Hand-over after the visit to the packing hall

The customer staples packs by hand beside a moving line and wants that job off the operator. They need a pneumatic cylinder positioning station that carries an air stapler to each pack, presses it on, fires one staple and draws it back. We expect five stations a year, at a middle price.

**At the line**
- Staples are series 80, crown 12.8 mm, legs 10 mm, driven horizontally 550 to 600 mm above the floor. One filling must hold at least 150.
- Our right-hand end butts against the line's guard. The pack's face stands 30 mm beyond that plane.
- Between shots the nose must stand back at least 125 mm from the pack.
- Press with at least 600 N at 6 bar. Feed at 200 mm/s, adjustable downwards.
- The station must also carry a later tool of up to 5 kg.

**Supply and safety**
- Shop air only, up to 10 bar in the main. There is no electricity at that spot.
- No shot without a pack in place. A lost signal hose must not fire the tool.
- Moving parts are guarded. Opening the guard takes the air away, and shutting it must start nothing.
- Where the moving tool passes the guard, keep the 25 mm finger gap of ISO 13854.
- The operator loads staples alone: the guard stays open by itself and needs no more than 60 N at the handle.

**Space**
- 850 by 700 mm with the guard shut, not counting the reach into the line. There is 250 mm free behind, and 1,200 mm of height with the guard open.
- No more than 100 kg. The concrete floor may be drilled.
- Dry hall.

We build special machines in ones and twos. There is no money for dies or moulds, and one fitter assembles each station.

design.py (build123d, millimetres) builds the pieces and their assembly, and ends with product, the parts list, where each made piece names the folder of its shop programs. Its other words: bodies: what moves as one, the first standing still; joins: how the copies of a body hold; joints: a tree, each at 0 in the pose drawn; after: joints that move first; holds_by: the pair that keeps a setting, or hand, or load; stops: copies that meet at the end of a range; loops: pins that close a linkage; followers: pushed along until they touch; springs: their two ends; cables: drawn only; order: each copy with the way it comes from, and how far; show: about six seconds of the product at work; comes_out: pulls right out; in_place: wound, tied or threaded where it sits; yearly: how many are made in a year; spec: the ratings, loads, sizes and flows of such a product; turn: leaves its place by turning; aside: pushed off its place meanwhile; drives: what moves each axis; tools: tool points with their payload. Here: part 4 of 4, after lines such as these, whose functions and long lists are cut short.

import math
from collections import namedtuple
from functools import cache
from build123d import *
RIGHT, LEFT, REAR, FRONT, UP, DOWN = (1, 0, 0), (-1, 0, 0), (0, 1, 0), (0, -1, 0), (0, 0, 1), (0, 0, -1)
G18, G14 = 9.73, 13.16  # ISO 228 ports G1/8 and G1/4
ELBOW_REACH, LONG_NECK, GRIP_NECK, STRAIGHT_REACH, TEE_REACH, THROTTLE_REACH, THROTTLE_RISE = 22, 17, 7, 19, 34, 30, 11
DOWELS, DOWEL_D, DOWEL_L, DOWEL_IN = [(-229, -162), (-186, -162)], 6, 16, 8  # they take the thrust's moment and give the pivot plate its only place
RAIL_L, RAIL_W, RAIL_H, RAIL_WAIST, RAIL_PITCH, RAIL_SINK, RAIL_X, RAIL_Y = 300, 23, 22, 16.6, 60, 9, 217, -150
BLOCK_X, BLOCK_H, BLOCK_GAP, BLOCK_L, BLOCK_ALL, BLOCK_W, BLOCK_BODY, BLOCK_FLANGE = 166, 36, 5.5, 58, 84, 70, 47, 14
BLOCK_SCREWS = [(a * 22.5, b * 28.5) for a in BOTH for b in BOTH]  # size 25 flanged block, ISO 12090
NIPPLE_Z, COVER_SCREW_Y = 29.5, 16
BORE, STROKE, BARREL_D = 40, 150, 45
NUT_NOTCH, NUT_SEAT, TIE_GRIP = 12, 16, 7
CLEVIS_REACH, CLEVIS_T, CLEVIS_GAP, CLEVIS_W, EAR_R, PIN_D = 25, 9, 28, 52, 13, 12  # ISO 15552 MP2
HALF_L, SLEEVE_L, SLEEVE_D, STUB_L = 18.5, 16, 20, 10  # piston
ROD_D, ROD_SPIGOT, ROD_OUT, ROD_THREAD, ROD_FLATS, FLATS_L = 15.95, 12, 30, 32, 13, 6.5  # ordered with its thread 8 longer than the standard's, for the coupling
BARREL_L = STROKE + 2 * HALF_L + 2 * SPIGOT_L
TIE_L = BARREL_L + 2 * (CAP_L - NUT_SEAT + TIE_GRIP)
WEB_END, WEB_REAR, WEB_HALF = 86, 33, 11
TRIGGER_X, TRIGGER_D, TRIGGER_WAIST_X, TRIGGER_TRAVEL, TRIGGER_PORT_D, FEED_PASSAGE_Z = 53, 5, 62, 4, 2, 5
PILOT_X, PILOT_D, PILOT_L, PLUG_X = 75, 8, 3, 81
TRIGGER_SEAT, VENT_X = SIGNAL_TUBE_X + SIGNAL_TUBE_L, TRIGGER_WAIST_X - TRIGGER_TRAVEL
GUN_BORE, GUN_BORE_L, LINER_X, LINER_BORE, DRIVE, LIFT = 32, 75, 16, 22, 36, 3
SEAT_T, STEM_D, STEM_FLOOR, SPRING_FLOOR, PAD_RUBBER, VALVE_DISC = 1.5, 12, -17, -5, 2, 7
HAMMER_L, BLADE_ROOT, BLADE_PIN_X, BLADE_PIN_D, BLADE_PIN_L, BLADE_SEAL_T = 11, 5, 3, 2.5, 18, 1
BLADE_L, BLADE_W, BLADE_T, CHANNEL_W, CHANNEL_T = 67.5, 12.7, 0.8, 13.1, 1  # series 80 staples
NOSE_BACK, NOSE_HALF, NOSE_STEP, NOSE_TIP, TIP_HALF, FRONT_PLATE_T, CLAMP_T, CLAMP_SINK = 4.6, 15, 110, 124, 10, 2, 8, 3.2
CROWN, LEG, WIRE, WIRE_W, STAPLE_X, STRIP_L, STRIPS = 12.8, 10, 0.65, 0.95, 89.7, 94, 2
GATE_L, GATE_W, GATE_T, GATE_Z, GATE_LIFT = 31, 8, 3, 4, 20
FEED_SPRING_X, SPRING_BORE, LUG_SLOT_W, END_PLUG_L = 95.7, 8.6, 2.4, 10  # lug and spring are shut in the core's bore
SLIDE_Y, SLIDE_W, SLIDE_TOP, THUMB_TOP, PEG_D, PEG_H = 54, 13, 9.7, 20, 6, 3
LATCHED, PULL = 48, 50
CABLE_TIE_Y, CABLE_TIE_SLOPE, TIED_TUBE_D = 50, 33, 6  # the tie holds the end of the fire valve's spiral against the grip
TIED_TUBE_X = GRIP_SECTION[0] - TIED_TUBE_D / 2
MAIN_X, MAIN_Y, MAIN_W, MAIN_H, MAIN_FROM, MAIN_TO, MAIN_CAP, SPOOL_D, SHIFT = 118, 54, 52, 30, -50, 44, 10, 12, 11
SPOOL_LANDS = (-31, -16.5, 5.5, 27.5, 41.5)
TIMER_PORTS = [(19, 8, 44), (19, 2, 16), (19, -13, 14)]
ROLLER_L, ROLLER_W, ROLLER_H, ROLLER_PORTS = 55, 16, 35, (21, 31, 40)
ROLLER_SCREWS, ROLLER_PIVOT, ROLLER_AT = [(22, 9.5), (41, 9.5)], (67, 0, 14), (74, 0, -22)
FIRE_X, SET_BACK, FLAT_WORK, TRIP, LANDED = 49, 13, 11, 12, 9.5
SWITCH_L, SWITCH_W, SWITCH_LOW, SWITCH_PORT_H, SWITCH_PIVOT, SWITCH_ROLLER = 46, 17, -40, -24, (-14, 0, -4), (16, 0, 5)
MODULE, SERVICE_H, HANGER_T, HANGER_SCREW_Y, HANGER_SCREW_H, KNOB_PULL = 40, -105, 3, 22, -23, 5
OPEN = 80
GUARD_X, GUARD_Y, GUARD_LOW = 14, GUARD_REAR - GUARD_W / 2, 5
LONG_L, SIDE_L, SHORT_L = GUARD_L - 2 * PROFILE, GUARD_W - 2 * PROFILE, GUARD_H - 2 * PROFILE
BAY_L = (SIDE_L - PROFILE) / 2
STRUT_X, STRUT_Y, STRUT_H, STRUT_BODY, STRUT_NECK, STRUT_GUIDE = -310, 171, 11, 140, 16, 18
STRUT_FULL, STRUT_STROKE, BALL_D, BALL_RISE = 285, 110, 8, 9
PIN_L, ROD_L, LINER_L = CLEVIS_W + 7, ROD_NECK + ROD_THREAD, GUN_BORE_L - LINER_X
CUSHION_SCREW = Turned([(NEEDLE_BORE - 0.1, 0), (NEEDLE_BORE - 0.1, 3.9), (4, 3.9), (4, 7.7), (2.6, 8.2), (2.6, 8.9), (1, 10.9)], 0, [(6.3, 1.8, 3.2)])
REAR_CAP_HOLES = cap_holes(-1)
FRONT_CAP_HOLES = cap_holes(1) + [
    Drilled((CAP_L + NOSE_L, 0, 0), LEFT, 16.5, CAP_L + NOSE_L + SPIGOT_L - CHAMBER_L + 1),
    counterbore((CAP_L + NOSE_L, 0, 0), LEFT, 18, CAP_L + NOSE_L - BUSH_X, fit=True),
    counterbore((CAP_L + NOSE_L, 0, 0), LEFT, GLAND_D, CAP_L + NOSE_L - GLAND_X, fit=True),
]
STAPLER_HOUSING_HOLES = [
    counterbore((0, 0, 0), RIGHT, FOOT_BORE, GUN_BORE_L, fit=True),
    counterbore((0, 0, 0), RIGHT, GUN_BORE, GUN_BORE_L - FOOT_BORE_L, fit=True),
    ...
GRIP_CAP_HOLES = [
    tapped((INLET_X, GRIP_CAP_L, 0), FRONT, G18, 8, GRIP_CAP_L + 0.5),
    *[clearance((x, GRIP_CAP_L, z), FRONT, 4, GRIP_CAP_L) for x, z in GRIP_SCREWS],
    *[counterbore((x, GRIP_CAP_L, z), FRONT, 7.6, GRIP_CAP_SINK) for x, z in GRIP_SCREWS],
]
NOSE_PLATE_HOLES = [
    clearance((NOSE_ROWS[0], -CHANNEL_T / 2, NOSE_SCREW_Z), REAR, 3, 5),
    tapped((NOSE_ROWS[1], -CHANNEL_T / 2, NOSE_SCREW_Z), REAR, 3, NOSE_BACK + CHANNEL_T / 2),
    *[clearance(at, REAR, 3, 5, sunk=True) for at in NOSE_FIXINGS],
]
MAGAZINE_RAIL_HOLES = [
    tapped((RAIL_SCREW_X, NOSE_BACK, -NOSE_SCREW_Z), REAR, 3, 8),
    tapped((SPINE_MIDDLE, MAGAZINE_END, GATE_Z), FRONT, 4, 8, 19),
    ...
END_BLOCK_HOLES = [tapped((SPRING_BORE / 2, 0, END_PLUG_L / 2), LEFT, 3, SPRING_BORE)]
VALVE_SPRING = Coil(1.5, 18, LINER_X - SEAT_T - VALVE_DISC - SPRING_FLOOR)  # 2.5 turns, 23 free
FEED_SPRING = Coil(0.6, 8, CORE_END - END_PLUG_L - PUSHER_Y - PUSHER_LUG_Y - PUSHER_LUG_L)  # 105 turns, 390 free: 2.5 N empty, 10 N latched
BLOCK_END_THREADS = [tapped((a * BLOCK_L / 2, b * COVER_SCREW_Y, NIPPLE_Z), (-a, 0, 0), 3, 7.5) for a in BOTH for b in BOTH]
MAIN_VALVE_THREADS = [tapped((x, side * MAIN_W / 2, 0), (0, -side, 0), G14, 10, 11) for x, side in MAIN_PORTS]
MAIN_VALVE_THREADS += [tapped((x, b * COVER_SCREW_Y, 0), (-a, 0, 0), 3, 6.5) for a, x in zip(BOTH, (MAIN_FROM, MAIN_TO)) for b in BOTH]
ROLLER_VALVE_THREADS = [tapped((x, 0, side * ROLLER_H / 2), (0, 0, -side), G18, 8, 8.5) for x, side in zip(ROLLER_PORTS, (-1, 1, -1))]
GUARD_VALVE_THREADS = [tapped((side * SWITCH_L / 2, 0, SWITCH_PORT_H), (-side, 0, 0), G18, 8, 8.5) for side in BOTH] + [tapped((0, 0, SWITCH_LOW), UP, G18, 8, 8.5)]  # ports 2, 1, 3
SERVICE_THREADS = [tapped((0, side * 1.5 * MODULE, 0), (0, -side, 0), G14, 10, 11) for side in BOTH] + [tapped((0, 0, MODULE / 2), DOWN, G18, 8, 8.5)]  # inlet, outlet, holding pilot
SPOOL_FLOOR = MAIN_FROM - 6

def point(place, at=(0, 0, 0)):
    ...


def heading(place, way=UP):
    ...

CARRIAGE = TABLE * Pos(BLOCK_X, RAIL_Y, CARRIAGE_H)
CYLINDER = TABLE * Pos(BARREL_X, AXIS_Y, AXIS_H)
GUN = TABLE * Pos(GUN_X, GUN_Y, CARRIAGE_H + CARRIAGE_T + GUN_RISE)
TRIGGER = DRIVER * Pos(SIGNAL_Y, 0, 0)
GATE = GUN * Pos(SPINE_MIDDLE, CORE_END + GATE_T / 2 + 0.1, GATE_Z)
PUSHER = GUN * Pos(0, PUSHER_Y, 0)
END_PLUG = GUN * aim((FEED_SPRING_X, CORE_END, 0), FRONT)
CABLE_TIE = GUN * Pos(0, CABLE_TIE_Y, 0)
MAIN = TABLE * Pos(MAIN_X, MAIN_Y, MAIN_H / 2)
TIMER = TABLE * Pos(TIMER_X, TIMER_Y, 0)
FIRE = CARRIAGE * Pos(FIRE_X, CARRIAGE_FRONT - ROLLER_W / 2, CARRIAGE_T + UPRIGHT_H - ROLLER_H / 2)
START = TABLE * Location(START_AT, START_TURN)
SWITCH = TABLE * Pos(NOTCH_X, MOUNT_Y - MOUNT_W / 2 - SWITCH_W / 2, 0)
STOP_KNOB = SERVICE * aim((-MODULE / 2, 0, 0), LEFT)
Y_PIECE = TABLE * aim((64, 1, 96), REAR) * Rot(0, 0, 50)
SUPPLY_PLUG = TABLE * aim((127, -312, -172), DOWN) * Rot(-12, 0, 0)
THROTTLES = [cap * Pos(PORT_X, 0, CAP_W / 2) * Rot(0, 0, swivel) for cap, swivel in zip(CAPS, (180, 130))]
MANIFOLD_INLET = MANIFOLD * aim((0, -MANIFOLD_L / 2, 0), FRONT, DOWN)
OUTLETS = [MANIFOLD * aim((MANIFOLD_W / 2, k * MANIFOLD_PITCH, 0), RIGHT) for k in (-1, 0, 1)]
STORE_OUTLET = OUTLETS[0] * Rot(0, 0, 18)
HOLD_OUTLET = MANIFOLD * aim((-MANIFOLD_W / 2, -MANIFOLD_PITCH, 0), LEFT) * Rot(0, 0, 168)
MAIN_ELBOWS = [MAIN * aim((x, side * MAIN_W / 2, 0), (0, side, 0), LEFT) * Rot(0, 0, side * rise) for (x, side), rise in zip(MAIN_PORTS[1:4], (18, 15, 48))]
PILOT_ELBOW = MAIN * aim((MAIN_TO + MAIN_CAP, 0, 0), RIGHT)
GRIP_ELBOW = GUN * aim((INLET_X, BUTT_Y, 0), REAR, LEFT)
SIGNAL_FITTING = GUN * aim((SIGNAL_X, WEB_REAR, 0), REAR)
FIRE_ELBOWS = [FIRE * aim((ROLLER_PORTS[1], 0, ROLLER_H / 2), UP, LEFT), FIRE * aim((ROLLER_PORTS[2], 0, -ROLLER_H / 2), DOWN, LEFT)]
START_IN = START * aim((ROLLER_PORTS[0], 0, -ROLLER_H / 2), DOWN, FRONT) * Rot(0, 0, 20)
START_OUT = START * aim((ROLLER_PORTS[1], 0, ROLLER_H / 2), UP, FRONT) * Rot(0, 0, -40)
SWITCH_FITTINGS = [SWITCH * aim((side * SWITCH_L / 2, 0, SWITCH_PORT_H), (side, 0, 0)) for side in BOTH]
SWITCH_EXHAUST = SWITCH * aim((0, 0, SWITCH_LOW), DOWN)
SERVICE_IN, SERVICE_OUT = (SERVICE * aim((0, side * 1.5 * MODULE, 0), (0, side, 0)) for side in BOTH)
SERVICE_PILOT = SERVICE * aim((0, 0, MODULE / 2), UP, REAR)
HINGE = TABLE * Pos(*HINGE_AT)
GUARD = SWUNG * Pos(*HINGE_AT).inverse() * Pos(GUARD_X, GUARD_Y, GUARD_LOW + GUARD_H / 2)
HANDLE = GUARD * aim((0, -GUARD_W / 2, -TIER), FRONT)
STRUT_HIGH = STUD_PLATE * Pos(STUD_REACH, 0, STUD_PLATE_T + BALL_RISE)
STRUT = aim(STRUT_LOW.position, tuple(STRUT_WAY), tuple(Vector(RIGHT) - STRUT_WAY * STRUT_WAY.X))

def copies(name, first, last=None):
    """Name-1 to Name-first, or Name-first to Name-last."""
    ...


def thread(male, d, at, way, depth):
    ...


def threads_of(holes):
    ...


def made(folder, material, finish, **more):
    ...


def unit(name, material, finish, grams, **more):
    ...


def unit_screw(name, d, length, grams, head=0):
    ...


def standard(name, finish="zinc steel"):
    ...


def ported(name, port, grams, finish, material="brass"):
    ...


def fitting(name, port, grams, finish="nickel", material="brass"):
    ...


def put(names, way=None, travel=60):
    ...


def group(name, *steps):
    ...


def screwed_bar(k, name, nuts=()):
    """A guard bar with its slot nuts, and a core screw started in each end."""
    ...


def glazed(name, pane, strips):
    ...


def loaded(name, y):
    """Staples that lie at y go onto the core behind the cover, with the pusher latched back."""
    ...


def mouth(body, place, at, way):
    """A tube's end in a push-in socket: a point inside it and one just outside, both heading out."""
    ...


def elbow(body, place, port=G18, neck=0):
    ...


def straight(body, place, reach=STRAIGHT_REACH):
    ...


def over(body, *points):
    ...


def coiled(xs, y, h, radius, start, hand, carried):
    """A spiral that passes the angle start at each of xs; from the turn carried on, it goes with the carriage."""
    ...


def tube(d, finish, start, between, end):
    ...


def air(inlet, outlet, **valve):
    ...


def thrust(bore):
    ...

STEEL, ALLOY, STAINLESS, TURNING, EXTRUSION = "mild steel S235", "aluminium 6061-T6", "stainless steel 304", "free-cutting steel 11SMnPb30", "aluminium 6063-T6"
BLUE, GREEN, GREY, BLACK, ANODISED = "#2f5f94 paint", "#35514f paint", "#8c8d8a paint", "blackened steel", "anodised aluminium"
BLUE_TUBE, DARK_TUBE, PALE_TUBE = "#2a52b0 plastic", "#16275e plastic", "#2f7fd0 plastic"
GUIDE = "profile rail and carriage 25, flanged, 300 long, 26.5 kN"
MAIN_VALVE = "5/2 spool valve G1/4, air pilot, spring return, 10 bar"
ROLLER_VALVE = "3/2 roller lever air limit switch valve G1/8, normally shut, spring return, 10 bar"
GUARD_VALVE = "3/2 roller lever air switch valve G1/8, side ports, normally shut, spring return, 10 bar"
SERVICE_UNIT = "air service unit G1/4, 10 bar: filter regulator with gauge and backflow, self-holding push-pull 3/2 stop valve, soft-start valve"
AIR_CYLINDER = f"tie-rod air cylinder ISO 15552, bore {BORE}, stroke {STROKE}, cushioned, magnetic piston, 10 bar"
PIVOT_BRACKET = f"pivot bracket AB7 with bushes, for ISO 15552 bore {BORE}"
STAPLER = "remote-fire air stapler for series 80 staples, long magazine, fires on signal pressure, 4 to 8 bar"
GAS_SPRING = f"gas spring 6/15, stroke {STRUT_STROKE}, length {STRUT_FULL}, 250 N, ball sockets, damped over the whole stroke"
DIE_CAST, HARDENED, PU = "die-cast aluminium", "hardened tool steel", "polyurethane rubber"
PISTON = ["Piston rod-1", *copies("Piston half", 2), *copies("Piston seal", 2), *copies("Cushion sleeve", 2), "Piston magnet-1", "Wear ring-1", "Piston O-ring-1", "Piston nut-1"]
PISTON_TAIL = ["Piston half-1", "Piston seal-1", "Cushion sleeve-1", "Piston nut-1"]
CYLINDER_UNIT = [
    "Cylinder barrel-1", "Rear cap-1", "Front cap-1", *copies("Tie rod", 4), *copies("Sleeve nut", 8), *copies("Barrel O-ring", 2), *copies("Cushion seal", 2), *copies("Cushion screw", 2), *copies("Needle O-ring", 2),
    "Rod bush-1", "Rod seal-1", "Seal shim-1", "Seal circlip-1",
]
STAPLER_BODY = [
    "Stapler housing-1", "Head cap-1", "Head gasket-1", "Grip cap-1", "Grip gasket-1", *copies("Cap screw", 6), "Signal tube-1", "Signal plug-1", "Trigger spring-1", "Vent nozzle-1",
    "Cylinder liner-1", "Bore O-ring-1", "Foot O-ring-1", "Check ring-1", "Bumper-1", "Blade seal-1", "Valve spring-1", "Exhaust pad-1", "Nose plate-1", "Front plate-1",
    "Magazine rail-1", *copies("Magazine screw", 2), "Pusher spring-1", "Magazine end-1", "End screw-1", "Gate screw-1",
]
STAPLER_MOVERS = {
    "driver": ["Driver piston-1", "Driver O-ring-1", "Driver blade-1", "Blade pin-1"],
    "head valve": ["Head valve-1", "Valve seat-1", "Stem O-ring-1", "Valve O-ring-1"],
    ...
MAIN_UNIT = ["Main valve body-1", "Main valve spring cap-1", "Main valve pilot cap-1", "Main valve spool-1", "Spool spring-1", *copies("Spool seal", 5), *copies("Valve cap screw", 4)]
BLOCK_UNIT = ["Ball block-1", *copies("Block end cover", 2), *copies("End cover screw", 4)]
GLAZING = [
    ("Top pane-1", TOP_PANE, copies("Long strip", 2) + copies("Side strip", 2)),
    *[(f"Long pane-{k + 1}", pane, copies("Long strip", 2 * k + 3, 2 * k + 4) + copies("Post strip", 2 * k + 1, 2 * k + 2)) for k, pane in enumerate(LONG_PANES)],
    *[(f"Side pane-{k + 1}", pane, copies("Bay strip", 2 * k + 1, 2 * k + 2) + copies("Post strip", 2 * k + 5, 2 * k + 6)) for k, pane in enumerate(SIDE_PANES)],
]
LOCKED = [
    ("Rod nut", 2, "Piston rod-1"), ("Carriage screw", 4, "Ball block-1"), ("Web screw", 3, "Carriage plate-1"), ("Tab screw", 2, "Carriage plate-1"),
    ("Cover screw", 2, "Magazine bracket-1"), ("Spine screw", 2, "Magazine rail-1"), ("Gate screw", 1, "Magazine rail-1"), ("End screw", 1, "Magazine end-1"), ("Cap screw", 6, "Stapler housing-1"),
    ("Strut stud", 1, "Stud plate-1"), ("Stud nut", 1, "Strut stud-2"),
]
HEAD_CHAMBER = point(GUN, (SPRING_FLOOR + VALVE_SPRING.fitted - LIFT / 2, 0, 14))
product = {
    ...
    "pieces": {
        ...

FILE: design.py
        "Manifold": made("manifold", ALLOY, "aluminium"),
        "Valve mount": made("valve_mount", ALLOY, BLUE),
        "Long bar": made("long_bar", EXTRUSION, ANODISED),
        "Side bar": made("side_bar", EXTRUSION, ANODISED),
        "Middle post": made("middle_post", EXTRUSION, ANODISED),
        "Left post": made("left_post", EXTRUSION, ANODISED),
        "Right post": made("right_post", EXTRUSION, ANODISED),
        "Top pane": made("top_pane", "PC", "clear"),
        "Long pane": made("long_pane", "PC", "clear"),
        "Side pane": made("side_pane", "PC", "clear"),
        "Hinge pad": made("hinge_pad", STEEL, BLACK),
        "Stud plate": made("stud_plate", STEEL, BLACK),
        "Strut foot": made("strut_foot", STEEL, BLACK),
        "Tube keeper": made("tube_keeper", STEEL, BLACK),

        "Flange washer": unit("large or penny washer ISO7093 M10, 30 x 2.5, zinc steel", "mild steel", BLUE, 12.2),
        "Flange bolt": standard("ISO4017 M10x30", BLUE),
        "Bar washer": standard("ISO7089 M6"),
        "Bar screw": standard("ISO4762 M6x20"),
        "Pivot plate screw": standard("ISO4762 M6x30"),
        "Dowel": standard(f"ISO8734 {DOWEL_D}x{DOWEL_L}", "ground steel"),
        "Rail screw": standard("ISO4762 M6x25", BLACK),
        "Bracket screw": standard("ISO4762 M6x20"),
        "Clevis screw": standard("ISO4762 M6x16"),
        "Carriage screw": standard("ISO7380 M8x16"),
        "Rod nut": standard("ISO4035 M12x1.25"),  # with the fine pitch it is sold as ISO 8675
        "Nose screw": standard("ISO4762 M3x20", BLACK),
        "Clamp screw": standard("ISO4762 M3x12", BLACK),
        "Cover screw": standard("ISO10642 M3x8", BLACK),
        "Spine screw": standard("ISO4762 M4x20", BLACK),
        "Web screw": standard("ISO7380 M4x40", BLACK),
        "Tab screw": standard("ISO4762 M5x40"),
        "Manifold bolt": standard("ISO4017 M6x30"),
        "Main valve screw": standard("ISO4762 M4x30", BLACK),
        "Top-hat screw": standard("ISO4762 M5x8"),
        "Fire valve bolt": standard("ISO4017 M4x25"),
        "Fire valve nut": standard("ISO4032 M4"),
        "Service screw": standard("ISO4762 M5x10"),
        "Mount screw": standard("ISO10642 M5x16"),
        "Guard valve screw": standard("ISO4762 M4x25", BLACK),
        "Core screw": standard("ISO7380 M8x20"),
        "Hinge screw": standard("ISO7380 M6x25"),
        "Slot screw": standard("ISO7380 M6x16"),
        "Strut screw": standard("ISO7380 M5x8"),
        "Plate screw": standard("ISO7380 M6x12"),
        "Stud nut": standard("ISO4032 M6", BLACK),
        "Circlip": unit("shaft circlip DIN 471 12 x 1, groove 11.5 x 1.1", "spring steel", BLACK, 0.5, flexible=True),
        "Hammer nut": unit("hammer nut for profile 30, slot 8, M6, steel", "mild steel", "zinc steel", 3.2, threads=[thread(False, 6, (0, 0, 1.6), DOWN, 5.8)]),

        "Profile rail": unit(GUIDE, "bearing steel", "ground steel", 963),
        "Ball block": unit(GUIDE, "bearing steel", "ground steel", 560, threads=[thread(False, 8, (x, y, BLOCK_H), DOWN, BLOCK_FLANGE) for x, y in BLOCK_SCREWS] + threads_of(BLOCK_END_THREADS)),
        "End cover screw": unit_screw(GUIDE, 3, 16, 1.3),
        "Block end cover": unit(GUIDE, "acetal", "black plastic", 15, threads=[thread(False, 6, ((BLOCK_ALL - BLOCK_L) / 2, 0, NIPPLE_Z), LEFT, 8)]),
        "Grease nipple": unit("short angled grease nipple M6 for ball blocks", "steel", "zinc steel", 6.1, threads=[thread(True, 6, (0, 0, 0), DOWN, 5.5)]),

        "Pivot bracket": unit(PIVOT_BRACKET, DIE_CAST, GREY, 90),
        "Pivot bush": unit(PIVOT_BRACKET, "mild steel strip with sintered bronze and PTFE lining", "bronze", 3.7),
        "Clevis": unit(f"rear hinge flange MP2, for ISO 15552 bore {BORE}", DIE_CAST, GREY, 92),
        "Pivot pin": unit(f"pivot pin AA4, {PIN_D} x {PIN_L}, grooved for two circlips", "alloy steel 42CrMo4", BLACK, 52),
        "Rear cap": unit(AIR_CYLINDER, DIE_CAST, GREY, 178, threads=threads_of(REAR_CAP_HOLES)),
        "Front cap": unit(AIR_CYLINDER, DIE_CAST, GREY, 201, threads=threads_of(FRONT_CAP_HOLES)),
        "Cylinder barrel": unit(AIR_CYLINDER, EXTRUSION, ANODISED, 179),
        "Tie rod": unit(AIR_CYLINDER, "stainless steel 303", "stainless steel", 53, threads=[thread(True, 6, (0, 0, 0), UP, TIE_GRIP + 3), thread(True, 6, (0, 0, TIE_L), DOWN, TIE_GRIP + 3)]),
        "Sleeve nut": unit(AIR_CYLINDER, TURNING, "zinc steel", 6, threads=[thread(False, 6, (0, 0, 0), UP, NUT_SEAT - 0.5)]),
        "Cushion screw": unit(AIR_CYLINDER, "brass C360", "brass", 1.8, threads=[thread(True, 4, (0, 0, CUSHION_SCREW.outside[2][1]), UP, 3.8)]),
        "Piston rod": unit(AIR_CYLINDER, "steel C45", "chrome", 402, threads=[thread(True, 10, (0, 0, 0), UP, STUB_L), thread(True, 12, (0, 0, ROD_L), DOWN, ROD_THREAD - 2.5)]),
        "Piston half": unit(AIR_CYLINDER, ALLOY, "aluminium", 44),
        "Cushion sleeve": unit(AIR_CYLINDER, ALLOY, "aluminium", 8.4),
        "Piston nut": unit(AIR_CYLINDER, "steel", "zinc steel", 10, threads=[thread(False, 10, (0, 0, 0), UP, 8.4)]),
        "Rod bush": unit(AIR_CYLINDER, "mild steel strip with sintered bronze and PTFE lining", "bronze", 6),
        "Seal shim": unit(AIR_CYLINDER, "mild steel", "steel", 1.8),
        "Seal circlip": unit(AIR_CYLINDER, "spring steel", BLACK, 1.4, flexible=True),
        "Rod seal": unit(AIR_CYLINDER, PU, "blue rubber", 1.2),
        "Cushion seal": unit(AIR_CYLINDER, PU, "yellow rubber", 0.8),
        "Piston seal": unit(AIR_CYLINDER, PU, "blue rubber", 2),
        "Piston magnet": unit(AIR_CYLINDER, "ferrite", "dark grey plastic", 6),
        "Wear ring": unit(AIR_CYLINDER, "acetal", "white plastic", 3.3),
        **{name: unit(AIR_CYLINDER, "rubber NBR", "black rubber", grams) for name, grams in (("Barrel O-ring", 0.45), ("Needle O-ring", 0.02), ("Piston O-ring", 0.1))},

        "Stapler housing": unit(STAPLER, DIE_CAST, GREEN, 434, threads=threads_of(STAPLER_HOUSING_HOLES)),
        "Head cap": unit(STAPLER, DIE_CAST, GREEN, 97),
        "Grip cap": unit(STAPLER, DIE_CAST, GREEN, 89, threads=threads_of(GRIP_CAP_HOLES)),
        "Head gasket": unit(STAPLER, "rubber NBR", "grey rubber", 0.7),
        "Signal tube": unit(STAPLER, "brass C260", "brass", 3.9),
        "Signal plug": unit(STAPLER, "brass C360", "brass", 2.1),
        "Vent nozzle": unit(STAPLER, "brass C360", "brass", 0.5),
        "Trigger spool": unit(STAPLER, "stainless steel 303", "ground steel", 4.3),
        "Trigger spring": unit(STAPLER, "spring steel", "steel", 0.1),
        "Cylinder liner": unit(STAPLER, ALLOY, ANODISED, 30),
        "Bumper": unit(STAPLER, PU, "yellow rubber", 4),
        "Blade seal": unit(STAPLER, PU, "white rubber", 0.4),
        "Driver piston": unit(STAPLER, "aluminium 7075-T6", "aluminium", 10),
        "Driver blade": unit(STAPLER, HARDENED, "steel", 5.3),
        "Blade pin": unit(STAPLER, "spring steel", BLACK, 0.4),
        "Head valve": unit(STAPLER, ALLOY, ANODISED, 17),
        "Valve spring": unit(STAPLER, "spring steel", "steel", 3.2),
        "Nose plate": unit(STAPLER, HARDENED, BLACK, 42, threads=threads_of(NOSE_PLATE_HOLES)),
        "Front plate": unit(STAPLER, HARDENED, BLACK, 19),
        "Magazine rail": unit(STAPLER, EXTRUSION, "grey anodised aluminium", 291, threads=threads_of(MAGAZINE_RAIL_HOLES)),
        "Pusher": unit(STAPLER, "steel DC01", BLACK, 29),
        "Pusher grip": unit(STAPLER, "steel DC01", BLACK, 28),
        "Pusher spring": unit(STAPLER, "spring steel", "steel", 5.5),
        "Magazine end": unit(STAPLER, ALLOY, "aluminium", 1.4, threads=threads_of(END_BLOCK_HOLES)),
        "Magazine gate": unit(STAPLER, STEEL, BLACK, 7),
        "Cap screw": unit_screw(STAPLER, 4, 30, 3.9),
        "Magazine screw": unit_screw(STAPLER, 3, 12, 0.8, 2),
        "End screw": unit_screw(STAPLER, 3, 20, 1.3),
        "Gate screw": unit_screw(STAPLER, 4, 7, 1.3),
        **{name: unit(STAPLER, "rubber NBR", "black rubber", grams) for name, grams in (
            ("Grip gasket", 0.8), ("Valve seat", 1.2), ("Exhaust pad", 0.3), ("Check ring", 0.2), ("Bore O-ring", 0.35), ("Foot O-ring", 0.3), ("Valve O-ring", 0.35), ("Driver O-ring", 0.25), ("Stem O-ring", 0.07))},
        "Staple strip": unit("collated strip of series 80 staples, 12.8 x 10", "steel", "zinc steel", 15),
        "Leading staple": unit("series 80 staple, 12.8 x 10", "steel", "zinc steel", 0.12),
        "Cable tie": unit("cable tie 3.6 x 200, nylon, 180 N", "pa66", "natural white nylon", 1, flexible=True),

        "Throttle": fitting("one-way flow control G1/4, 8 mm tube, meter-out, 10 bar", G14, 42),
        "Safety valve": fitting("safety valve G1/4, set to 7 bar", G14, 45),
        "Side plug": fitting("hexagon screw plug G1/8", G18, 9),
        "Large elbow": fitting("push-in elbow G1/4, 8 mm tube, swivelling, metal, 16 bar", G14, 28),
        "Feed tee": fitting("push-in run tee G1/4, 8 mm branch and 6 mm run, swivelling, metal, 16 bar", G14, 38),
        "Inlet fitting": fitting("push-in fitting G1/4, 8 mm tube, straight, metal, 16 bar", G14, 22),
        "Black elbow": fitting("push-in elbow G1/8, 8 mm tube, swivelling, composite, 10 bar", G18, 14, "black plastic", "PA66"),
        "Grip elbow": fitting("push-in elbow G1/8, 8 mm tube, swivelling, metal, 16 bar", G18, 21),
        "Elbow": fitting("push-in elbow G1/8, 6 mm tube, swivelling, metal, 16 bar", G18, 19),
        "Pilot elbow": fitting("push-in elbow G1/8, 4 mm tube, swivelling, metal, 16 bar", G18, 17),
        "Main fitting": fitting("push-in fitting G1/8, 8 mm tube, straight, metal, 16 bar", G18, 14),
        "Signal fitting": fitting("push-in fitting G1/8, 6 mm tube, straight, metal, 16 bar", G18, 14),
        "Long fitting": fitting("push-in fitting G1/8, 6 mm tube, straight, long, brass, 10 bar", G18, 20, "brass"),
        "Brass fitting": fitting("push-in fitting G1/8, 8 mm tube, straight, brass, 10 bar", G18, 14, "brass"),
        "Main silencer": ported("flat sintered silencer G1/4", G14, 13, "bronze"),
        "Fire silencer": ported("flat sintered silencer G1/8", G18, 7, "bronze"),
        "Guard silencer": ported("flat sintered silencer G1/8", G18, 7, "bronze"),
        "Start silencer": ported("plastic silencer G1/8", G18, 4, "#3b62a8 plastic", "acetal"),
        "Y-piece": unit("push-in Y connector, 4 mm tube, 16 bar", "brass", "nickel", 16),
        "Supply plug": unit("quick coupling plug DN 7.2, 8 mm tube, 16 bar", "brass", "nickel", 40),
        "Main valve body": unit(MAIN_VALVE, "aluminium", "#b9bcbc paint", 310, threads=threads_of(MAIN_VALVE_THREADS)),
        "Main valve spring cap": unit(MAIN_VALVE, "PA6-GF30", "black plastic", 20),
        "Main valve pilot cap": unit(MAIN_VALVE, "aluminium", "#b9bcbc paint", 38, threads=[thread(False, G18, (0, 0, MAIN_CAP), DOWN, MAIN_CAP)]),
        "Valve cap screw": unit(MAIN_VALVE, "steel", "zinc steel", 1.1, threads=[thread(True, 3, (0, 0, 0), DOWN, 12)]),
        "Main valve spool": unit(MAIN_VALVE, "aluminium", ANODISED, 10),
        "Spool seal": unit(MAIN_VALVE, "rubber NBR", "black rubber", 0.1),
        "Spool spring": unit(MAIN_VALVE, "spring steel", "steel", 1.5),
        "Roller valve body": unit(ROLLER_VALVE, "aluminium", "#b9bcbc paint", 75, threads=threads_of(ROLLER_VALVE_THREADS)),
        "Start valve body": unit(ROLLER_VALVE, "aluminium", "#b9bcbc paint", 75, threads=threads_of(ROLLER_VALVE_THREADS)),
        "Roller valve head": unit(ROLLER_VALVE, "zinc", "black paint", 25),
        "Roller lever": unit(ROLLER_VALVE, "steel", BLACK, 14),
        "Roller": unit(ROLLER_VALVE, "bearing steel", "ground steel", 9),
        "Guard valve body": unit(GUARD_VALVE, "zinc", GREY, 110, threads=threads_of(GUARD_VALVE_THREADS)),
        "Guard valve lever": unit(GUARD_VALVE, "steel", "nickel", 18),
        "Service unit": unit(SERVICE_UNIT, "PA6-GF30", "light grey plastic", 450, threads=threads_of(SERVICE_THREADS)),
        "Stop knob": unit(SERVICE_UNIT, "PA6-GF30", "#c0281e plastic", 15),
        "Top-hat rail": unit("top-hat rail EN 60715 35 x 7.5, 68 long", "steel", "zinc steel", 24),
        "Timer": unit("pneumatic timer 0.1 to 15 s, normally passing, on clip-on sub-base, 4 mm tube, 8 bar", "PA6", "black plastic", 150),

        "Long strip": unit(f"glazing strip slot 8 for 4 mm, {LONG_L} long", "TPE", "light grey plastic", 30),
        "Side strip": unit(f"glazing strip slot 8 for 4 mm, {SIDE_L} long", "TPE", "light grey plastic", 20),
        "Bay strip": unit(f"glazing strip slot 8 for 4 mm, {BAY_L} long", "TPE", "light grey plastic", 9),
        "Post strip": unit(f"glazing strip slot 8 for 4 mm, {SHORT_L} long", "TPE", "light grey plastic", 5),
        "Fixed leaf": unit("modular die-cast hinge leaf for profile 30, 40 wide, outer knuckles", "zinc", "black paint", 85),
        "Guard leaf": unit("modular die-cast hinge leaf for profile 30, 40 wide, inner knuckle with stop", "zinc", "black paint", 95),
        "Hinge pin": standard("ISO8734 6x40", "ground steel"),
        "Handle": unit("bridge handle, holes 120 apart", "PA6-GF30", "black plastic", 50),
        "Buffer": unit(f"rubber buffer with stud 20 x {GUARD_LOW}, M6 x 8", "rubber NR", "black rubber", 6, threads=[thread(True, 6, (0, 0, 0), DOWN, 8)]),
        "Gas spring tube": unit(GAS_SPRING, STEEL, "black paint", 80),
        "Gas spring rod": unit(GAS_SPRING, "steel C35", "chrome", 41),
        "Strut stud": unit(GAS_SPRING, "steel", "zinc steel", 6, threads=[thread(True, 6, (0, 0, 0), DOWN, 10)]),
    },
    "bodies": {
        # The cylinder can swing on its pin but the lug's slot keeps it level; start valve, Y-piece and supply plug hang on their tubes. All count as frame
        "frame": [],
        # The strips slide along the magazine, one staple at each shot; they are drawn full and count as carriage, as does the floating rod
        "carriage": [
            "Carriage plate-1", "Drive lug-1", "Valve upright-1", *BLOCK_UNIT, "Grease nipple-1", *copies("Carriage screw", 4), *PISTON, *copies("Float bush", 2), *copies("Rod nut", 2),
            *STAPLER_BODY, "Nose clamp-1", "Nose screw-1", "Clamp screw-1", "Magazine cover-1", *copies("Cover screw", 2), *copies("Staple strip", STRIPS),
            "Magazine bracket-1", *copies("Spine screw", 2), "Stapler spacer-1", *copies("Web screw", 3), *copies("Tab screw", 2), "Cable tie-1", "Grip elbow-1", "Long fitting-1",
        ],
        **STAPLER_MOVERS,
        "staple": ["Leading staple-1"],
        "fire valve": ["Tube keeper-1", "Roller valve body-1", "Roller valve head-1", *copies("Fire valve bolt", 2), *copies("Fire valve nut", 2), "Fire silencer-1", *copies("Elbow", 2, 3)],
        "stop knob": ["Stop knob-1"],
        "spool": ["Main valve spool-1", *copies("Spool seal", 5)],
        "fire lever": ["Roller lever-1", "Roller-1"],
        "start lever": ["Roller lever-2", "Roller-2"],
        "guard lever": ["Guard valve lever-1"],
        "guard": [
            *copies("Long bar", 4), *copies("Side bar", 3), "Middle post-1", *copies("Left post", 2), *copies("Right post", 2), *copies("Core screw", 16), "Top pane-1", *copies("Long pane", 2), *copies("Side pane", 2),
            *copies("Long strip", 6), *copies("Side strip", 2), *copies("Bay strip", 4), *copies("Post strip", 8), *copies("Guard leaf", 2), *copies("Slot screw", 6), *copies("Hammer nut", 10),
            "Handle-1", *copies("Buffer", 2), "Stud plate-1", *copies("Plate screw", 2), "Strut stud-1",
        ],
        "strut tube": ["Gas spring tube-1"],
        "strut rod": ["Gas spring rod-1"],
    },
    "joins": [
        # MIG fillet welds on pedestal and table, TIG on the carriage
        *[[name, "Column-1", "weld"] for name in copies("Column flange", 2) + copies("Rib", 4)],
        *[[name, "Column flange-2", "weld"] for name in copies("Rib", 4)],
        *[[name, "Table top-1", "weld"] for name in ["Front rim-1", "Side rim-1", *copies("Table boss", 4), *copies("Bar pad", 3)]],
        ["Front rim-1", "Side rim-1", "weld"],
        ["Drive lug-1", "Carriage plate-1", "weld"],
        ["Valve upright-1", "Carriage plate-1", "weld"],
        *[[name, "Tooling bar-1", "press"] for name in copies("Dowel", 2)],
        *[[name, "Pivot bracket-1", "press"] for name in copies("Pivot bush", 2)],
        ["Rod bush-1", "Front cap-1", "press"],
        ["Blade pin-1", "Driver piston-1", "press"],
        ["Bumper-1", "Cylinder liner-1", "press"],
        *[[name, "Stapler housing-1", "glue"] for name in ("Signal tube-1", "Signal plug-1", "Vent nozzle-1")],
        ["Valve seat-1", "Head valve-1", "glue"],
        ["Exhaust pad-1", "Head cap-1", "glue"],
        ["Pusher grip-1", "Pusher-1", "weld"],
        *[[name, "Magazine rail-1", "rests"] for name in copies("Staple strip", STRIPS)],
        *[[name, part, "glue"] for screw, count, part in LOCKED for name in copies(screw, count)],  # medium thread lock, which a key undoes
        ["Timer-1", "Top-hat rail-1", "snap"],
        *[[strip, name, "clamp"] for name, _, strips in GLAZING for strip in strips],
        ["Cable tie-1", "Stapler housing-1", "tie"],
        *[[f"Hinge pin-{k}", f"Fixed leaf-{k}", "press"] for k in (1, 2)],
    ],
    "joints": [
        {"name": "feed", "type": "slide", "on": "frame", "moves": "carriage", "at": point(CARRIAGE), "axis": RIGHT, "range": [0, STROKE]},
        {"name": "drive", "type": "slide", "on": "carriage", "moves": "driver", "at": point(GUN, (LINER_X + HAMMER_L / 2, 0, 0)), "axis": RIGHT, "range": [0, DRIVE], "after": {"staple": DRIVE}},
        {"name": "staple", "type": "slide", "on": "carriage", "moves": "staple", "at": point(GUN, (STAPLE_X, 0, 0)), "axis": RIGHT, "range": [0, DRIVE], "comes_out": True, "holds_by": "load"},
        {"name": "gate", "type": "hinge", "on": "carriage", "moves": "gate", "at": point(GATE), "axis": REAR, "range": [0, GATE_LIFT], "holds_by": "hand"},
        {"name": "pusher", "type": "slide", "on": "carriage", "moves": "pusher", "at": point(PUSHER, (FEED_SPRING_X, SLIDE_Y, 0)), "axis": REAR, "range": [0, PULL], "after": {"gate": GATE_LIFT}},
        {"name": "trigger", "type": "slide", "on": "carriage", "moves": "trigger", "at": point(TRIGGER, (0, 0, TRIGGER_WAIST_X)), "axis": LEFT, "range": [0, TRIGGER_TRAVEL], "holds_by": "load"},
        {"name": "head valve", "type": "slide", "on": "carriage", "moves": "head valve", "at": point(GUN), "axis": LEFT, "range": [0, LIFT], "holds_by": "load"},
        {"name": "spool", "type": "slide", "on": "frame", "moves": "spool", "at": point(MAIN), "axis": LEFT, "range": [0, SHIFT], "holds_by": "load"},
        {"name": "reset", "type": "slide", "on": "frame", "moves": "stop knob", "at": point(STOP_KNOB), "axis": LEFT, "range": [0, KNOB_PULL], "holds_by": "load"},
        {"name": "trip setting", "type": "slide", "on": "carriage", "moves": "fire valve", "at": point(FIRE, (ROLLER_PORTS[1], ROLLER_W / 2, ROLLER_SCREWS[0][1])), "axis": LEFT, "range": [0, SET_BACK], "holds_by": ["Fire valve nut-1", "Valve upright-1"]},
        # The work trips the start lever as it arrives, and the fire lever as the nose lands; it isn't drawn, nor the return springs in the three roller valves and the stop valve
        {"name": "fire", "type": "hinge", "on": "fire valve", "moves": "fire lever", "at": point(FIRE, ROLLER_PIVOT), "axis": REAR, "range": [0, TRIP], "holds_by": "load"},
        {"name": "start", "type": "hinge", "on": "frame", "moves": "start lever", "at": point(START, ROLLER_PIVOT), "axis": heading(START, REAR), "range": [0, TRIP], "holds_by": "load"},
        {"name": "interlock", "type": "hinge", "on": "frame", "moves": "guard lever", "at": point(SWITCH, SWITCH_PIVOT), "axis": REAR, "range": [0, TRIP]},
        {"name": "guard", "type": "hinge", "on": "frame", "moves": "guard", "at": point(HINGE), "axis": RIGHT, "range": [0, OPEN]},
        {"name": "strut swing", "type": "ball", "on": "frame", "moves": "strut tube", "at": point(STRUT), "axis": RIGHT, "range": {"tilt": [-10, 10], "lean": [-10, 10], "turn": [0, 90]}},
        {"name": "strut", "type": "slide", "on": "strut tube", "moves": "strut rod", "at": point(STRUT, (0, 0, STRUT_BODY)), "axis": heading(STRUT), "range": [-STRUT_STROKE, 0]},
    ],
    "loops": [{"between": ["strut rod", "guard"], "type": "ball", "at": point(STRUT_HIGH), "axis": RIGHT}],
    "followers": [{"joint": "interlock", "between": ["Guard valve lever-1", "Long bar-3"], "toward": -1}],
    "stops": [
        {"joint": "feed", "at": 0, "between": ["Piston half-1", "Rear cap-1"]},
        {"joint": "feed", "at": STROKE, "between": ["Piston half-2", "Front cap-1"]},
        {"joint": "drive", "at": 0, "between": ["Driver piston-1", "Valve seat-1"]},
        {"joint": "drive", "at": DRIVE, "between": ["Driver piston-1", "Bumper-1"]},
        {"joint": "head valve", "at": 0, "between": ["Valve seat-1", "Cylinder liner-1"]},
        {"joint": "head valve", "at": LIFT, "between": ["Head valve-1", "Head cap-1"]},
        *[{"joint": "gate", "at": end, "between": ["Magazine gate-1", "Magazine rail-1"]} for end in (0, GATE_LIFT)],
        {"joint": "pusher", "at": 0, "between": ["Pusher-1", "Staple strip-2"]},
        {"joint": "pusher", "at": PULL, "between": ["Pusher-1", "Magazine end-1"]},
        {"joint": "trigger", "at": 0, "between": ["Trigger spool-1", "Signal plug-1"]},
        {"joint": "trigger", "at": TRIGGER_TRAVEL, "between": ["Trigger spool-1", "Stapler housing-1"]},
        *[{"joint": "reset", "at": end, "between": ["Stop knob-1", "Service unit-1"]} for end in (0, KNOB_PULL)],
        {"joint": "trip setting", "at": 0, "between": ["Fire valve bolt-2", "Valve upright-1"]},
        {"joint": "trip setting", "at": SET_BACK, "between": ["Fire valve bolt-1", "Valve upright-1"]},
        {"joint": "spool", "at": 0, "between": ["Main valve spool-1", "Main valve pilot cap-1"]},
        {"joint": "spool", "at": SHIFT, "between": ["Main valve spool-1", "Main valve spring cap-1"]},
        {"joint": "guard", "at": OPEN, "between": ["Buffer-2", "Front rim-1"]},
        {"joint": "guard", "at": 0, "between": ["Guard leaf-1", "Fixed leaf-1"]},
    ],
    "springs": [
        {"copy": "Valve spring-1", "from": ["carriage", point(GUN, (SPRING_FLOOR, 0, 0))], "to": ["head valve", point(GUN, (SPRING_FLOOR + VALVE_SPRING.fitted, 0, 0))]},
        {"copy": "Trigger spring-1", "from": ["carriage", point(TRIGGER, (0, 0, TRIGGER_SEAT))], "to": ["trigger", point(TRIGGER, (0, 0, TRIGGER_X))]},
        {"copy": "Pusher spring-1", "from": ["carriage", point(END_PLUG, (0, 0, END_PLUG_L))], "to": ["pusher", point(END_PLUG, (0, 0, END_PLUG_L + FEED_SPRING.fitted))]},
        {"copy": "Spool spring-1", "from": ["frame", point(MAIN, (SPOOL_FLOOR, 0, 0))], "to": ["spool", point(MAIN, (SPOOL_LANDS[0] - 2, 0, 0))]},
    ],
    # Both forces are those of the outward stroke: the feed returns with 633 N, the driver with the air of its return chamber
    "drives": [
        {"joint": "feed", "by": ["Cylinder barrel-1", "Piston half-1"], "rated": thrust(BORE), "peak": thrust(BORE), "speed": 200, "brake": False},
        {"joint": "drive", "by": ["Cylinder liner-1", "Driver piston-1"], "rated": thrust(LINER_BORE), "peak": thrust(LINER_BORE), "speed": 13000, "brake": False},
    ],
    "tools": [{"on": "Nose plate-1", "at": point(GUN, (NOSE_TIP, 1, 0)), "payload_kg": 5}],
    # The only supply is shop air, which the service unit filters and sets to 6 bar; nothing is electric. The cables are polyurethane air tubes, in this order:
    #   supply plug > guard valve > service unit > manifold (the open guard shuts the supply off and dumps all that follows through its silencer)
    #   manifold > stop valve's holding pilot (the knob is pulled to reset and pushed to stop; under 2.5 bar it drops back, so shutting the guard starts nothing; the air then returns slowly)
    #   manifold > main valve 1; main valve 2 > tee > rear throttle (feed); main valve 4 > front throttle (return, at rest)
    #   manifold > spiral > stapler's grip (air store)
    #   tee > spiral, tied to the grip > fire valve, shut at rest > signal port (a shot needs the feed stroke and the work at the roller; a lost tube fires nothing)
    #   manifold > start valve > Y-piece > timer's supply and signal; timer > main valve's pilot
    "cables": [
        tube(8, DARK_TUBE, mouth("frame", SUPPLY_PLUG, (0, 0, 0), DOWN), over("frame", (113, -297, -118), (80, -281, -68), (26, -270, -34)), straight("frame", SWITCH_FITTINGS[1])),
        tube(8, DARK_TUBE, straight("frame", SWITCH_FITTINGS[0]), over("frame", (-152, -260, -27), (-200, -248, -27), (-270, -246, -36), (-312, -218, -52), (-318, -160, -84), (-318, -115, -103)), straight("frame", SERVICE_IN)),
        tube(8, DARK_TUBE, elbow("frame", SERVICE_OUT, G14), over("frame", (-235, 74, -105), (-165, 48, -102), (-122, 11, -76)), elbow("frame", MANIFOLD_INLET, G14)),
        tube(6, DARK_TUBE, elbow("frame", HOLD_OUTLET), over("frame", (-149, -12, 7), (-151, -38, 2), (-152, -53, -22), (-158, -40, -47), (-185, 20, -56), (-235, 82, -62), (-290, 88, -68), (-316, 60, -71)), elbow("frame", SERVICE_PILOT)),
        tube(8, BLUE_TUBE, straight("frame", OUTLETS[2]), over("frame", (-38, 120, 15), (0, 126, 19), (34, 124, 22), (66, 107, 25)), elbow("frame", MAIN_ELBOWS[1], G14)),
        tube(8, BLUE_TUBE, elbow("frame", MAIN_ELBOWS[2], G14), over("frame", (88, 12, 54), (55, 11, 66), (12, -2, 72), (-38, -37, 78), (-84, -72, 81)), mouth("frame", THROTTLES[0], (THROTTLE_REACH, 0, THROTTLE_RISE), RIGHT)),
        tube(8, BLUE_TUBE, elbow("frame", MAIN_ELBOWS[0], G14), over("frame", (58, 8, 34), (40, -10, 53), (37, -35, 73)), mouth("frame", THROTTLES[1], (THROTTLE_REACH, 0, THROTTLE_RISE), RIGHT)),
        tube(8, DARK_TUBE, elbow("frame", STORE_OUTLET, neck=LONG_NECK), over("frame", (-63, 89, 44)) + coiled((-60, -51, -42), 54, 61, 36, 50, 1, 2) + over("carriage", (-30, 46, 97), (-5, 13, 91), (25, -5, 86), (71, 3, 83), (123, 20, 86)), elbow("carriage", GRIP_ELBOW, neck=GRIP_NECK)),
        tube(TIED_TUBE_D, DARK_TUBE, straight("frame", MAIN_ELBOWS[2], TEE_REACH), over("frame", (122, -30, 11), (96, -46, 5), (40, -50, 4), (-60, -50, 4), (-91, -62, 4), (-96, -92, 6), (-79, -116, 28), (-73, -117, 64), (-62, -106, 98), (-42, -84, 108), (-27, -75, 84), (-22, -100, 70))
             + coiled((-20, 32, 62, 94, 110, 126), -110, 106, 28, 180, -1, 3) + over("carriage", (135, -115, 131), (146, -87, 119), (156, -87, 96)) + [["carriage", point(CABLE_TIE, (TIED_TUBE_X, 0, 0)), list(FRONT)]]
             + over("carriage", (154, -122, 84), (127, -134, 73), (121, -142, 70), (119, -171, 66), (146, -199, 64), (177, -205, 50)) + over("fire valve", (208, -199, 41)), elbow("fire valve", FIRE_ELBOWS[1])),
        tube(6, DARK_TUBE, elbow("fire valve", FIRE_ELBOWS[0]), over("fire valve", (197, -194, 109)) + over("carriage", (166, -188, 126), (145, -170, 141), (138, -136, 146), (146, -95, 143), (165, -65, 135), (190, -50, 122), (216, -52, 106), (232, -72, 91)), straight("carriage", SIGNAL_FITTING, STRAIGHT_REACH + GRIP_NECK)),
        tube(6, DARK_TUBE, straight("frame", OUTLETS[1]), over("frame", (-41, 77, 13), (10, 72, 30), (65, 56, 60), (100, 32, 94), (124, -1, 114), (131, -42, 130), (118, -96, 143), (95, -141, 146), (70, -164, 128)), elbow("frame", START_IN)),
        tube(4, PALE_TUBE, elbow("frame", START_OUT), over("frame", (26, -102, 94), (40, -86, 96), (56, -52, 96)), mouth("frame", Y_PIECE, (0, 0, -17), DOWN)),
        tube(4, PALE_TUBE, mouth("frame", Y_PIECE, (5, 0, 17), UP), over("frame", (72, 74, 80), (73, 125, 62), (56, 160, 48)), mouth("frame", TIMER, TIMER_PORTS[0], RIGHT)),
        tube(4, PALE_TUBE, mouth("frame", Y_PIECE, (-5, 0, 17), UP), over("frame", (64, 74, 92), (66, 122, 70), (68, 146, 38), (50, 158, 19)), mouth("frame", TIMER, TIMER_PORTS[1], RIGHT)),
        tube(4, PALE_TUBE, mouth("frame", TIMER, TIMER_PORTS[2], RIGHT), over("frame", (58, 146, 10), (98, 165, 14), (144, 185, 16), (182, 175, 16), (202, 147, 15), (200, 114, 15)), elbow("frame", PILOT_ELBOW)),
    ],
    "order": [
        put("Floor plate-1"),
        group("pedestal", put("Column flange-1"), put("Column-1", UP), put("Column flange-2", UP), put(["Rib-1", "Rib-3"], FRONT, 90), put(["Rib-2", "Rib-4"], REAR, 90)),
        put("@pedestal", UP), put(copies("Flange washer", 4), UP), put(copies("Flange bolt", 4), UP),
        group("table", put("Table top-1"), put(copies("Table boss", 4), DOWN), put(copies("Bar pad", 3), UP), put("Front rim-1", FRONT), put("Side rim-1", LEFT)),
        put("@table", UP),
        *[{"put": copies(name, k, k + 1), "path": [[0, 0, -35], [out, 0, 0]]} for name in ("Flange washer", "Flange bolt") for k, out in ((5, -320), (7, 320))],
        group("bar", put("Tooling bar-1"), put(copies("Dowel", 2), DOWN), put("Pivot plate-1", DOWN), put(copies("Pivot plate screw", 4), DOWN)),
        put("@bar", UP), put(copies("Bar washer", 6), DOWN), put(copies("Bar screw", 6), DOWN),
        put(["Profile rail-1", *BLOCK_UNIT], UP), put(["Rail screw-1", *copies("Rail screw", 3, 5)], UP),
        {**put("Rail screw-2", UP), "aside": {name: [2 * RAIL_PITCH, 0, 0] for name in BLOCK_UNIT}}, put("Grease nipple-1", LEFT, 15),
        put(["Pivot bracket-1", *copies("Pivot bush", 2)], UP), put(copies("Bracket screw", 4), UP),
        group("piston", put([name for name in PISTON if name not in PISTON_TAIL]), put(PISTON_TAIL, LEFT)),

        group("cylinder", put([*CYLINDER_UNIT, "@piston"]), put("Clevis-1", LEFT), put(copies("Clevis screw", 4), LEFT), put(copies("Throttle", 2), UP), put("Rod nut-1", RIGHT), put("Float bush-1", RIGHT)),
        put("@cylinder", UP, 80), put("Pivot pin-1", REAR, 70), put("Circlip-1", FRONT, 10), put("Circlip-2", REAR, 10),
        group("carriage", put("Carriage plate-1"), put("Drive lug-1", LEFT), put("Valve upright-1", UP)),
        {"put": ["@carriage"], "path": [[24, 0, 0], [0, 0, 60]]}, put(copies("Carriage screw", 4), UP), put("Float bush-2", RIGHT, 20), put("Rod nut-2", RIGHT, 20),
        group("fire valve", put(["Roller valve body-1", "Roller valve head-1", "Roller lever-1", "Roller-1"]), put("Elbow-2", UP), put("Fire silencer-1", DOWN), put("Elbow-3", DOWN)),
        put(copies("Fire valve nut", 2), REAR, 15), put("@fire valve", FRONT), put("Tube keeper-1", FRONT), put(copies("Fire valve bolt", 2), FRONT),
        group("cover", put("Magazine bracket-1"), put("Magazine cover-1", RIGHT), put(copies("Cover screw", 2), RIGHT)),
        group("stapler", put(sum(STAPLER_MOVERS.values(), STAPLER_BODY)), put("Nose clamp-1", FRONT), put(["Nose screw-1", "Clamp screw-1"], FRONT), put("Grip elbow-1", REAR), put("Long fitting-1", REAR, 20),
              put("@cover", REAR, 350), put(copies("Spine screw", 2), DOWN), loaded("Leading staple-1", -CHANNEL_T), *[loaded(f"Staple strip-{k + 1}", k * STRIP_L) for k in range(STRIPS)]),
        put("Stapler spacer-1", UP), put("@stapler", UP), put(copies("Web screw", 3) + copies("Tab screw", 2), UP),
        group("manifold", put("Manifold-1"), put("Safety valve-1", REAR), put([*copies("Side plug", 2), "Elbow-1"], LEFT), put(["Black elbow-1", "Signal fitting-1", "Main fitting-1"], RIGHT), put("Large elbow-1", FRONT)),
        put("@manifold", UP), put(copies("Manifold bolt", 2), UP),
        group("main valve", put(MAIN_UNIT), put(copies("Main silencer", 2), REAR), put("Large elbow-3", REAR), put("Large elbow-2", FRONT), put("Feed tee-1", FRONT), put("Pilot elbow-1", RIGHT)),
        put("@main valve", REAR), put(copies("Main valve screw", 2), UP),
        put("Top-hat rail-1", UP), put(copies("Top-hat screw", 2), UP), put("Timer-1", UP),
        put("Valve mount-1", DOWN), put(copies("Mount screw", 2), UP),
        group("guard valve", put(["Guard valve body-1", "Guard valve lever-1"]), put("Brass fitting-1", LEFT), put("Brass fitting-2", RIGHT), put("Guard silencer-1", DOWN)),
        put("@guard valve", FRONT), put(copies("Guard valve screw", 2), FRONT),
        group("service unit", put(["Service unit-1", "Stop knob-1"]), put("Inlet fitting-1", FRONT), put("Large elbow-4", REAR), put("Elbow-5", UP)),
        put("@service unit", LEFT), put(copies("Service screw", 2), LEFT),
        group("start valve", put(["Start valve body-1", "Roller valve head-2", "Roller lever-2", "Roller-2"]), put("Pilot elbow-2", heading(START)), put("Elbow-4", heading(START, DOWN)), put("Start silencer-1", heading(START, DOWN))),
        put("@start valve", (0, -0.6, 0.8), 90), put("Y-piece-1", UP), put("Supply plug-1", DOWN),
        screwed_bar(0, "Long bar-1"), screwed_bar(1, "Long bar-2"), screwed_bar(2, "Long bar-3", copies("Hammer nut", 5, 8)), screwed_bar(3, "Long bar-4", copies("Hammer nut", 4)),
        screwed_bar(4, "Side bar-1"), screwed_bar(5, "Side bar-2"), screwed_bar(6, "Side bar-3"), screwed_bar(7, "Middle post-1", copies("Hammer nut", 9, 10)),
        *[glazed(*pane) for pane in GLAZING],
        group("guard", put("@top pane-1"), put("@long bar-1", heading(GUARD, FRONT)), put("@long bar-2", heading(GUARD, REAR)), put("@side bar-1", LEFT), put("@side bar-2", RIGHT), put("@middle post-1", heading(GUARD, FRONT), 280),
              put("@side bar-3", heading(GUARD, FRONT), 280), put("@side pane-1", heading(GUARD, FRONT), 280), put("@side pane-2", heading(GUARD, REAR), 280),
              put(copies("Left post", 2) + copies("Right post", 2), heading(GUARD, DOWN), 180),
              *[put(name, heading(GUARD, DOWN), 160) for name in ("@long pane-1", "@long pane-2", "@long bar-3", "@long bar-4")],
              put(copies("Buffer", 2), heading(GUARD, DOWN)), put("Handle-1", heading(HANDLE)), put(copies("Slot screw", 5, 6), heading(HANDLE)), put("Stud plate-1", RIGHT), put(copies("Plate screw", 2), RIGHT)),
        *[group(f"hinge {k}", put(f"Fixed leaf-{k}"), put(f"Guard leaf-{k}", REAR), put(f"Hinge pin-{k}", RIGHT)) for k in (1, 2)],
        put(copies("Hinge pad", 2), REAR), put("@hinge 1", REAR), put("@hinge 2", REAR), put(copies("Hinge screw", 4), REAR),
        put("@guard", UP), put(copies("Slot screw", 4), heading(GUARD, REAR), 20),
        put("Strut foot-1", UP, 20), put(copies("Strut screw", 4), UP, 20),
        {"put": ["Gas spring tube-1", "Gas spring rod-1", *copies("Strut stud", 2)], "path": [[40, 0, 0], [0, -200, 200]]}, put("Stud nut-1", LEFT, 15),
        {"put": ["Cable tie-1"], "in_place": "tied"},  # once the tubes are run
    ],
    "show": [
        {"move": {"trip setting": FLAT_WORK, "gate": GATE_LIFT}, "seconds": 0.3},
        {"move": {"pusher": LATCHED}, "seconds": 0.3},
        {"move": {"pusher": 0}, "seconds": 0.3},
        {"move": {"gate": 0, "guard": OPEN}, "seconds": 1.2},
        {"move": {"reset": KNOB_PULL}, "seconds": 0.2},
        {"move": {"start": TRIP, "spool": SHIFT}, "seconds": 0.2},
        {"move": {"feed": STROKE}, "seconds": 1.1},
        {"move": {"fire": LANDED, "trigger": TRIGGER_TRAVEL, "head valve": LIFT}, "seconds": 0.2},
        {"move": {"drive": DRIVE, "staple": DRIVE}, "seconds": 0.2},
        {"move": {"start": 0, "spool": 0, "trigger": 0, "head valve": 0}, "seconds": 0.2},
        {"move": {"feed": STROKE - 15, "fire": 0, "drive": 0}, "seconds": 0.3},
        {"move": {"feed": 0}, "seconds": 1},
        {"move": {"guard": 0, "reset": 0}, "seconds": 1.2},
    ],
    # It stands by itself, but works bolted to the floor: the anchors that take the thrust on the nose aren't drawn
    "spec": {
        "grams": 91000,
        "flows": [
            air(point(MANIFOLD_INLET, (0, 0, 2)), point(OUTLETS[2], (0, 0, 2))),
            air(point(MAIN_ELBOWS[1], (0, 0, 2)), point(MAIN_ELBOWS[2], (0, 0, 2)), open={"spool": SHIFT}, shut={"spool": 0}),
            air(point(MAIN_ELBOWS[1], (0, 0, 2)), point(MAIN_ELBOWS[0], (0, 0, 2)), open={"spool": 0}, shut={"spool": SHIFT}),
            air(point(THROTTLES[1], (0, 0, 2)), point(CYLINDER, (BARREL_L / 2, 0, 14))),
            air(point(GRIP_ELBOW, (0, 0, 2)), point(GUN), open={"head valve": LIFT}, shut={"head valve": 0}),
            air(point(SIGNAL_FITTING, (0, 0, 2)), point(TRIGGER, (2.7, 0, PLUG_X - 1.5))),
            air(point(GRIP_ELBOW, (0, 0, 2)), HEAD_CHAMBER, open={"trigger": 0}, shut={"trigger": TRIGGER_TRAVEL}),
            air(HEAD_CHAMBER, point(GUN, (VENT_X, WEB_REAR, 0)), open={"trigger": TRIGGER_TRAVEL}, shut={"trigger": 0}),
            air(point(SWITCH_FITTINGS[0], (0, 0, 2)), point(SWITCH_EXHAUST, (0, 0, 2))),
        ],
        "loads": [{"in": "Cylinder barrel-1", "bar": 10}, {"in": "Manifold-1", "bar": 10}, {"in": "Stapler housing-1", "bar": 8}, {"on": "Nose plate-1", "newtons": thrust(BORE), "way": LEFT, "at": point(GUN, (NOSE_TIP, 1, 0))}],
    },
}
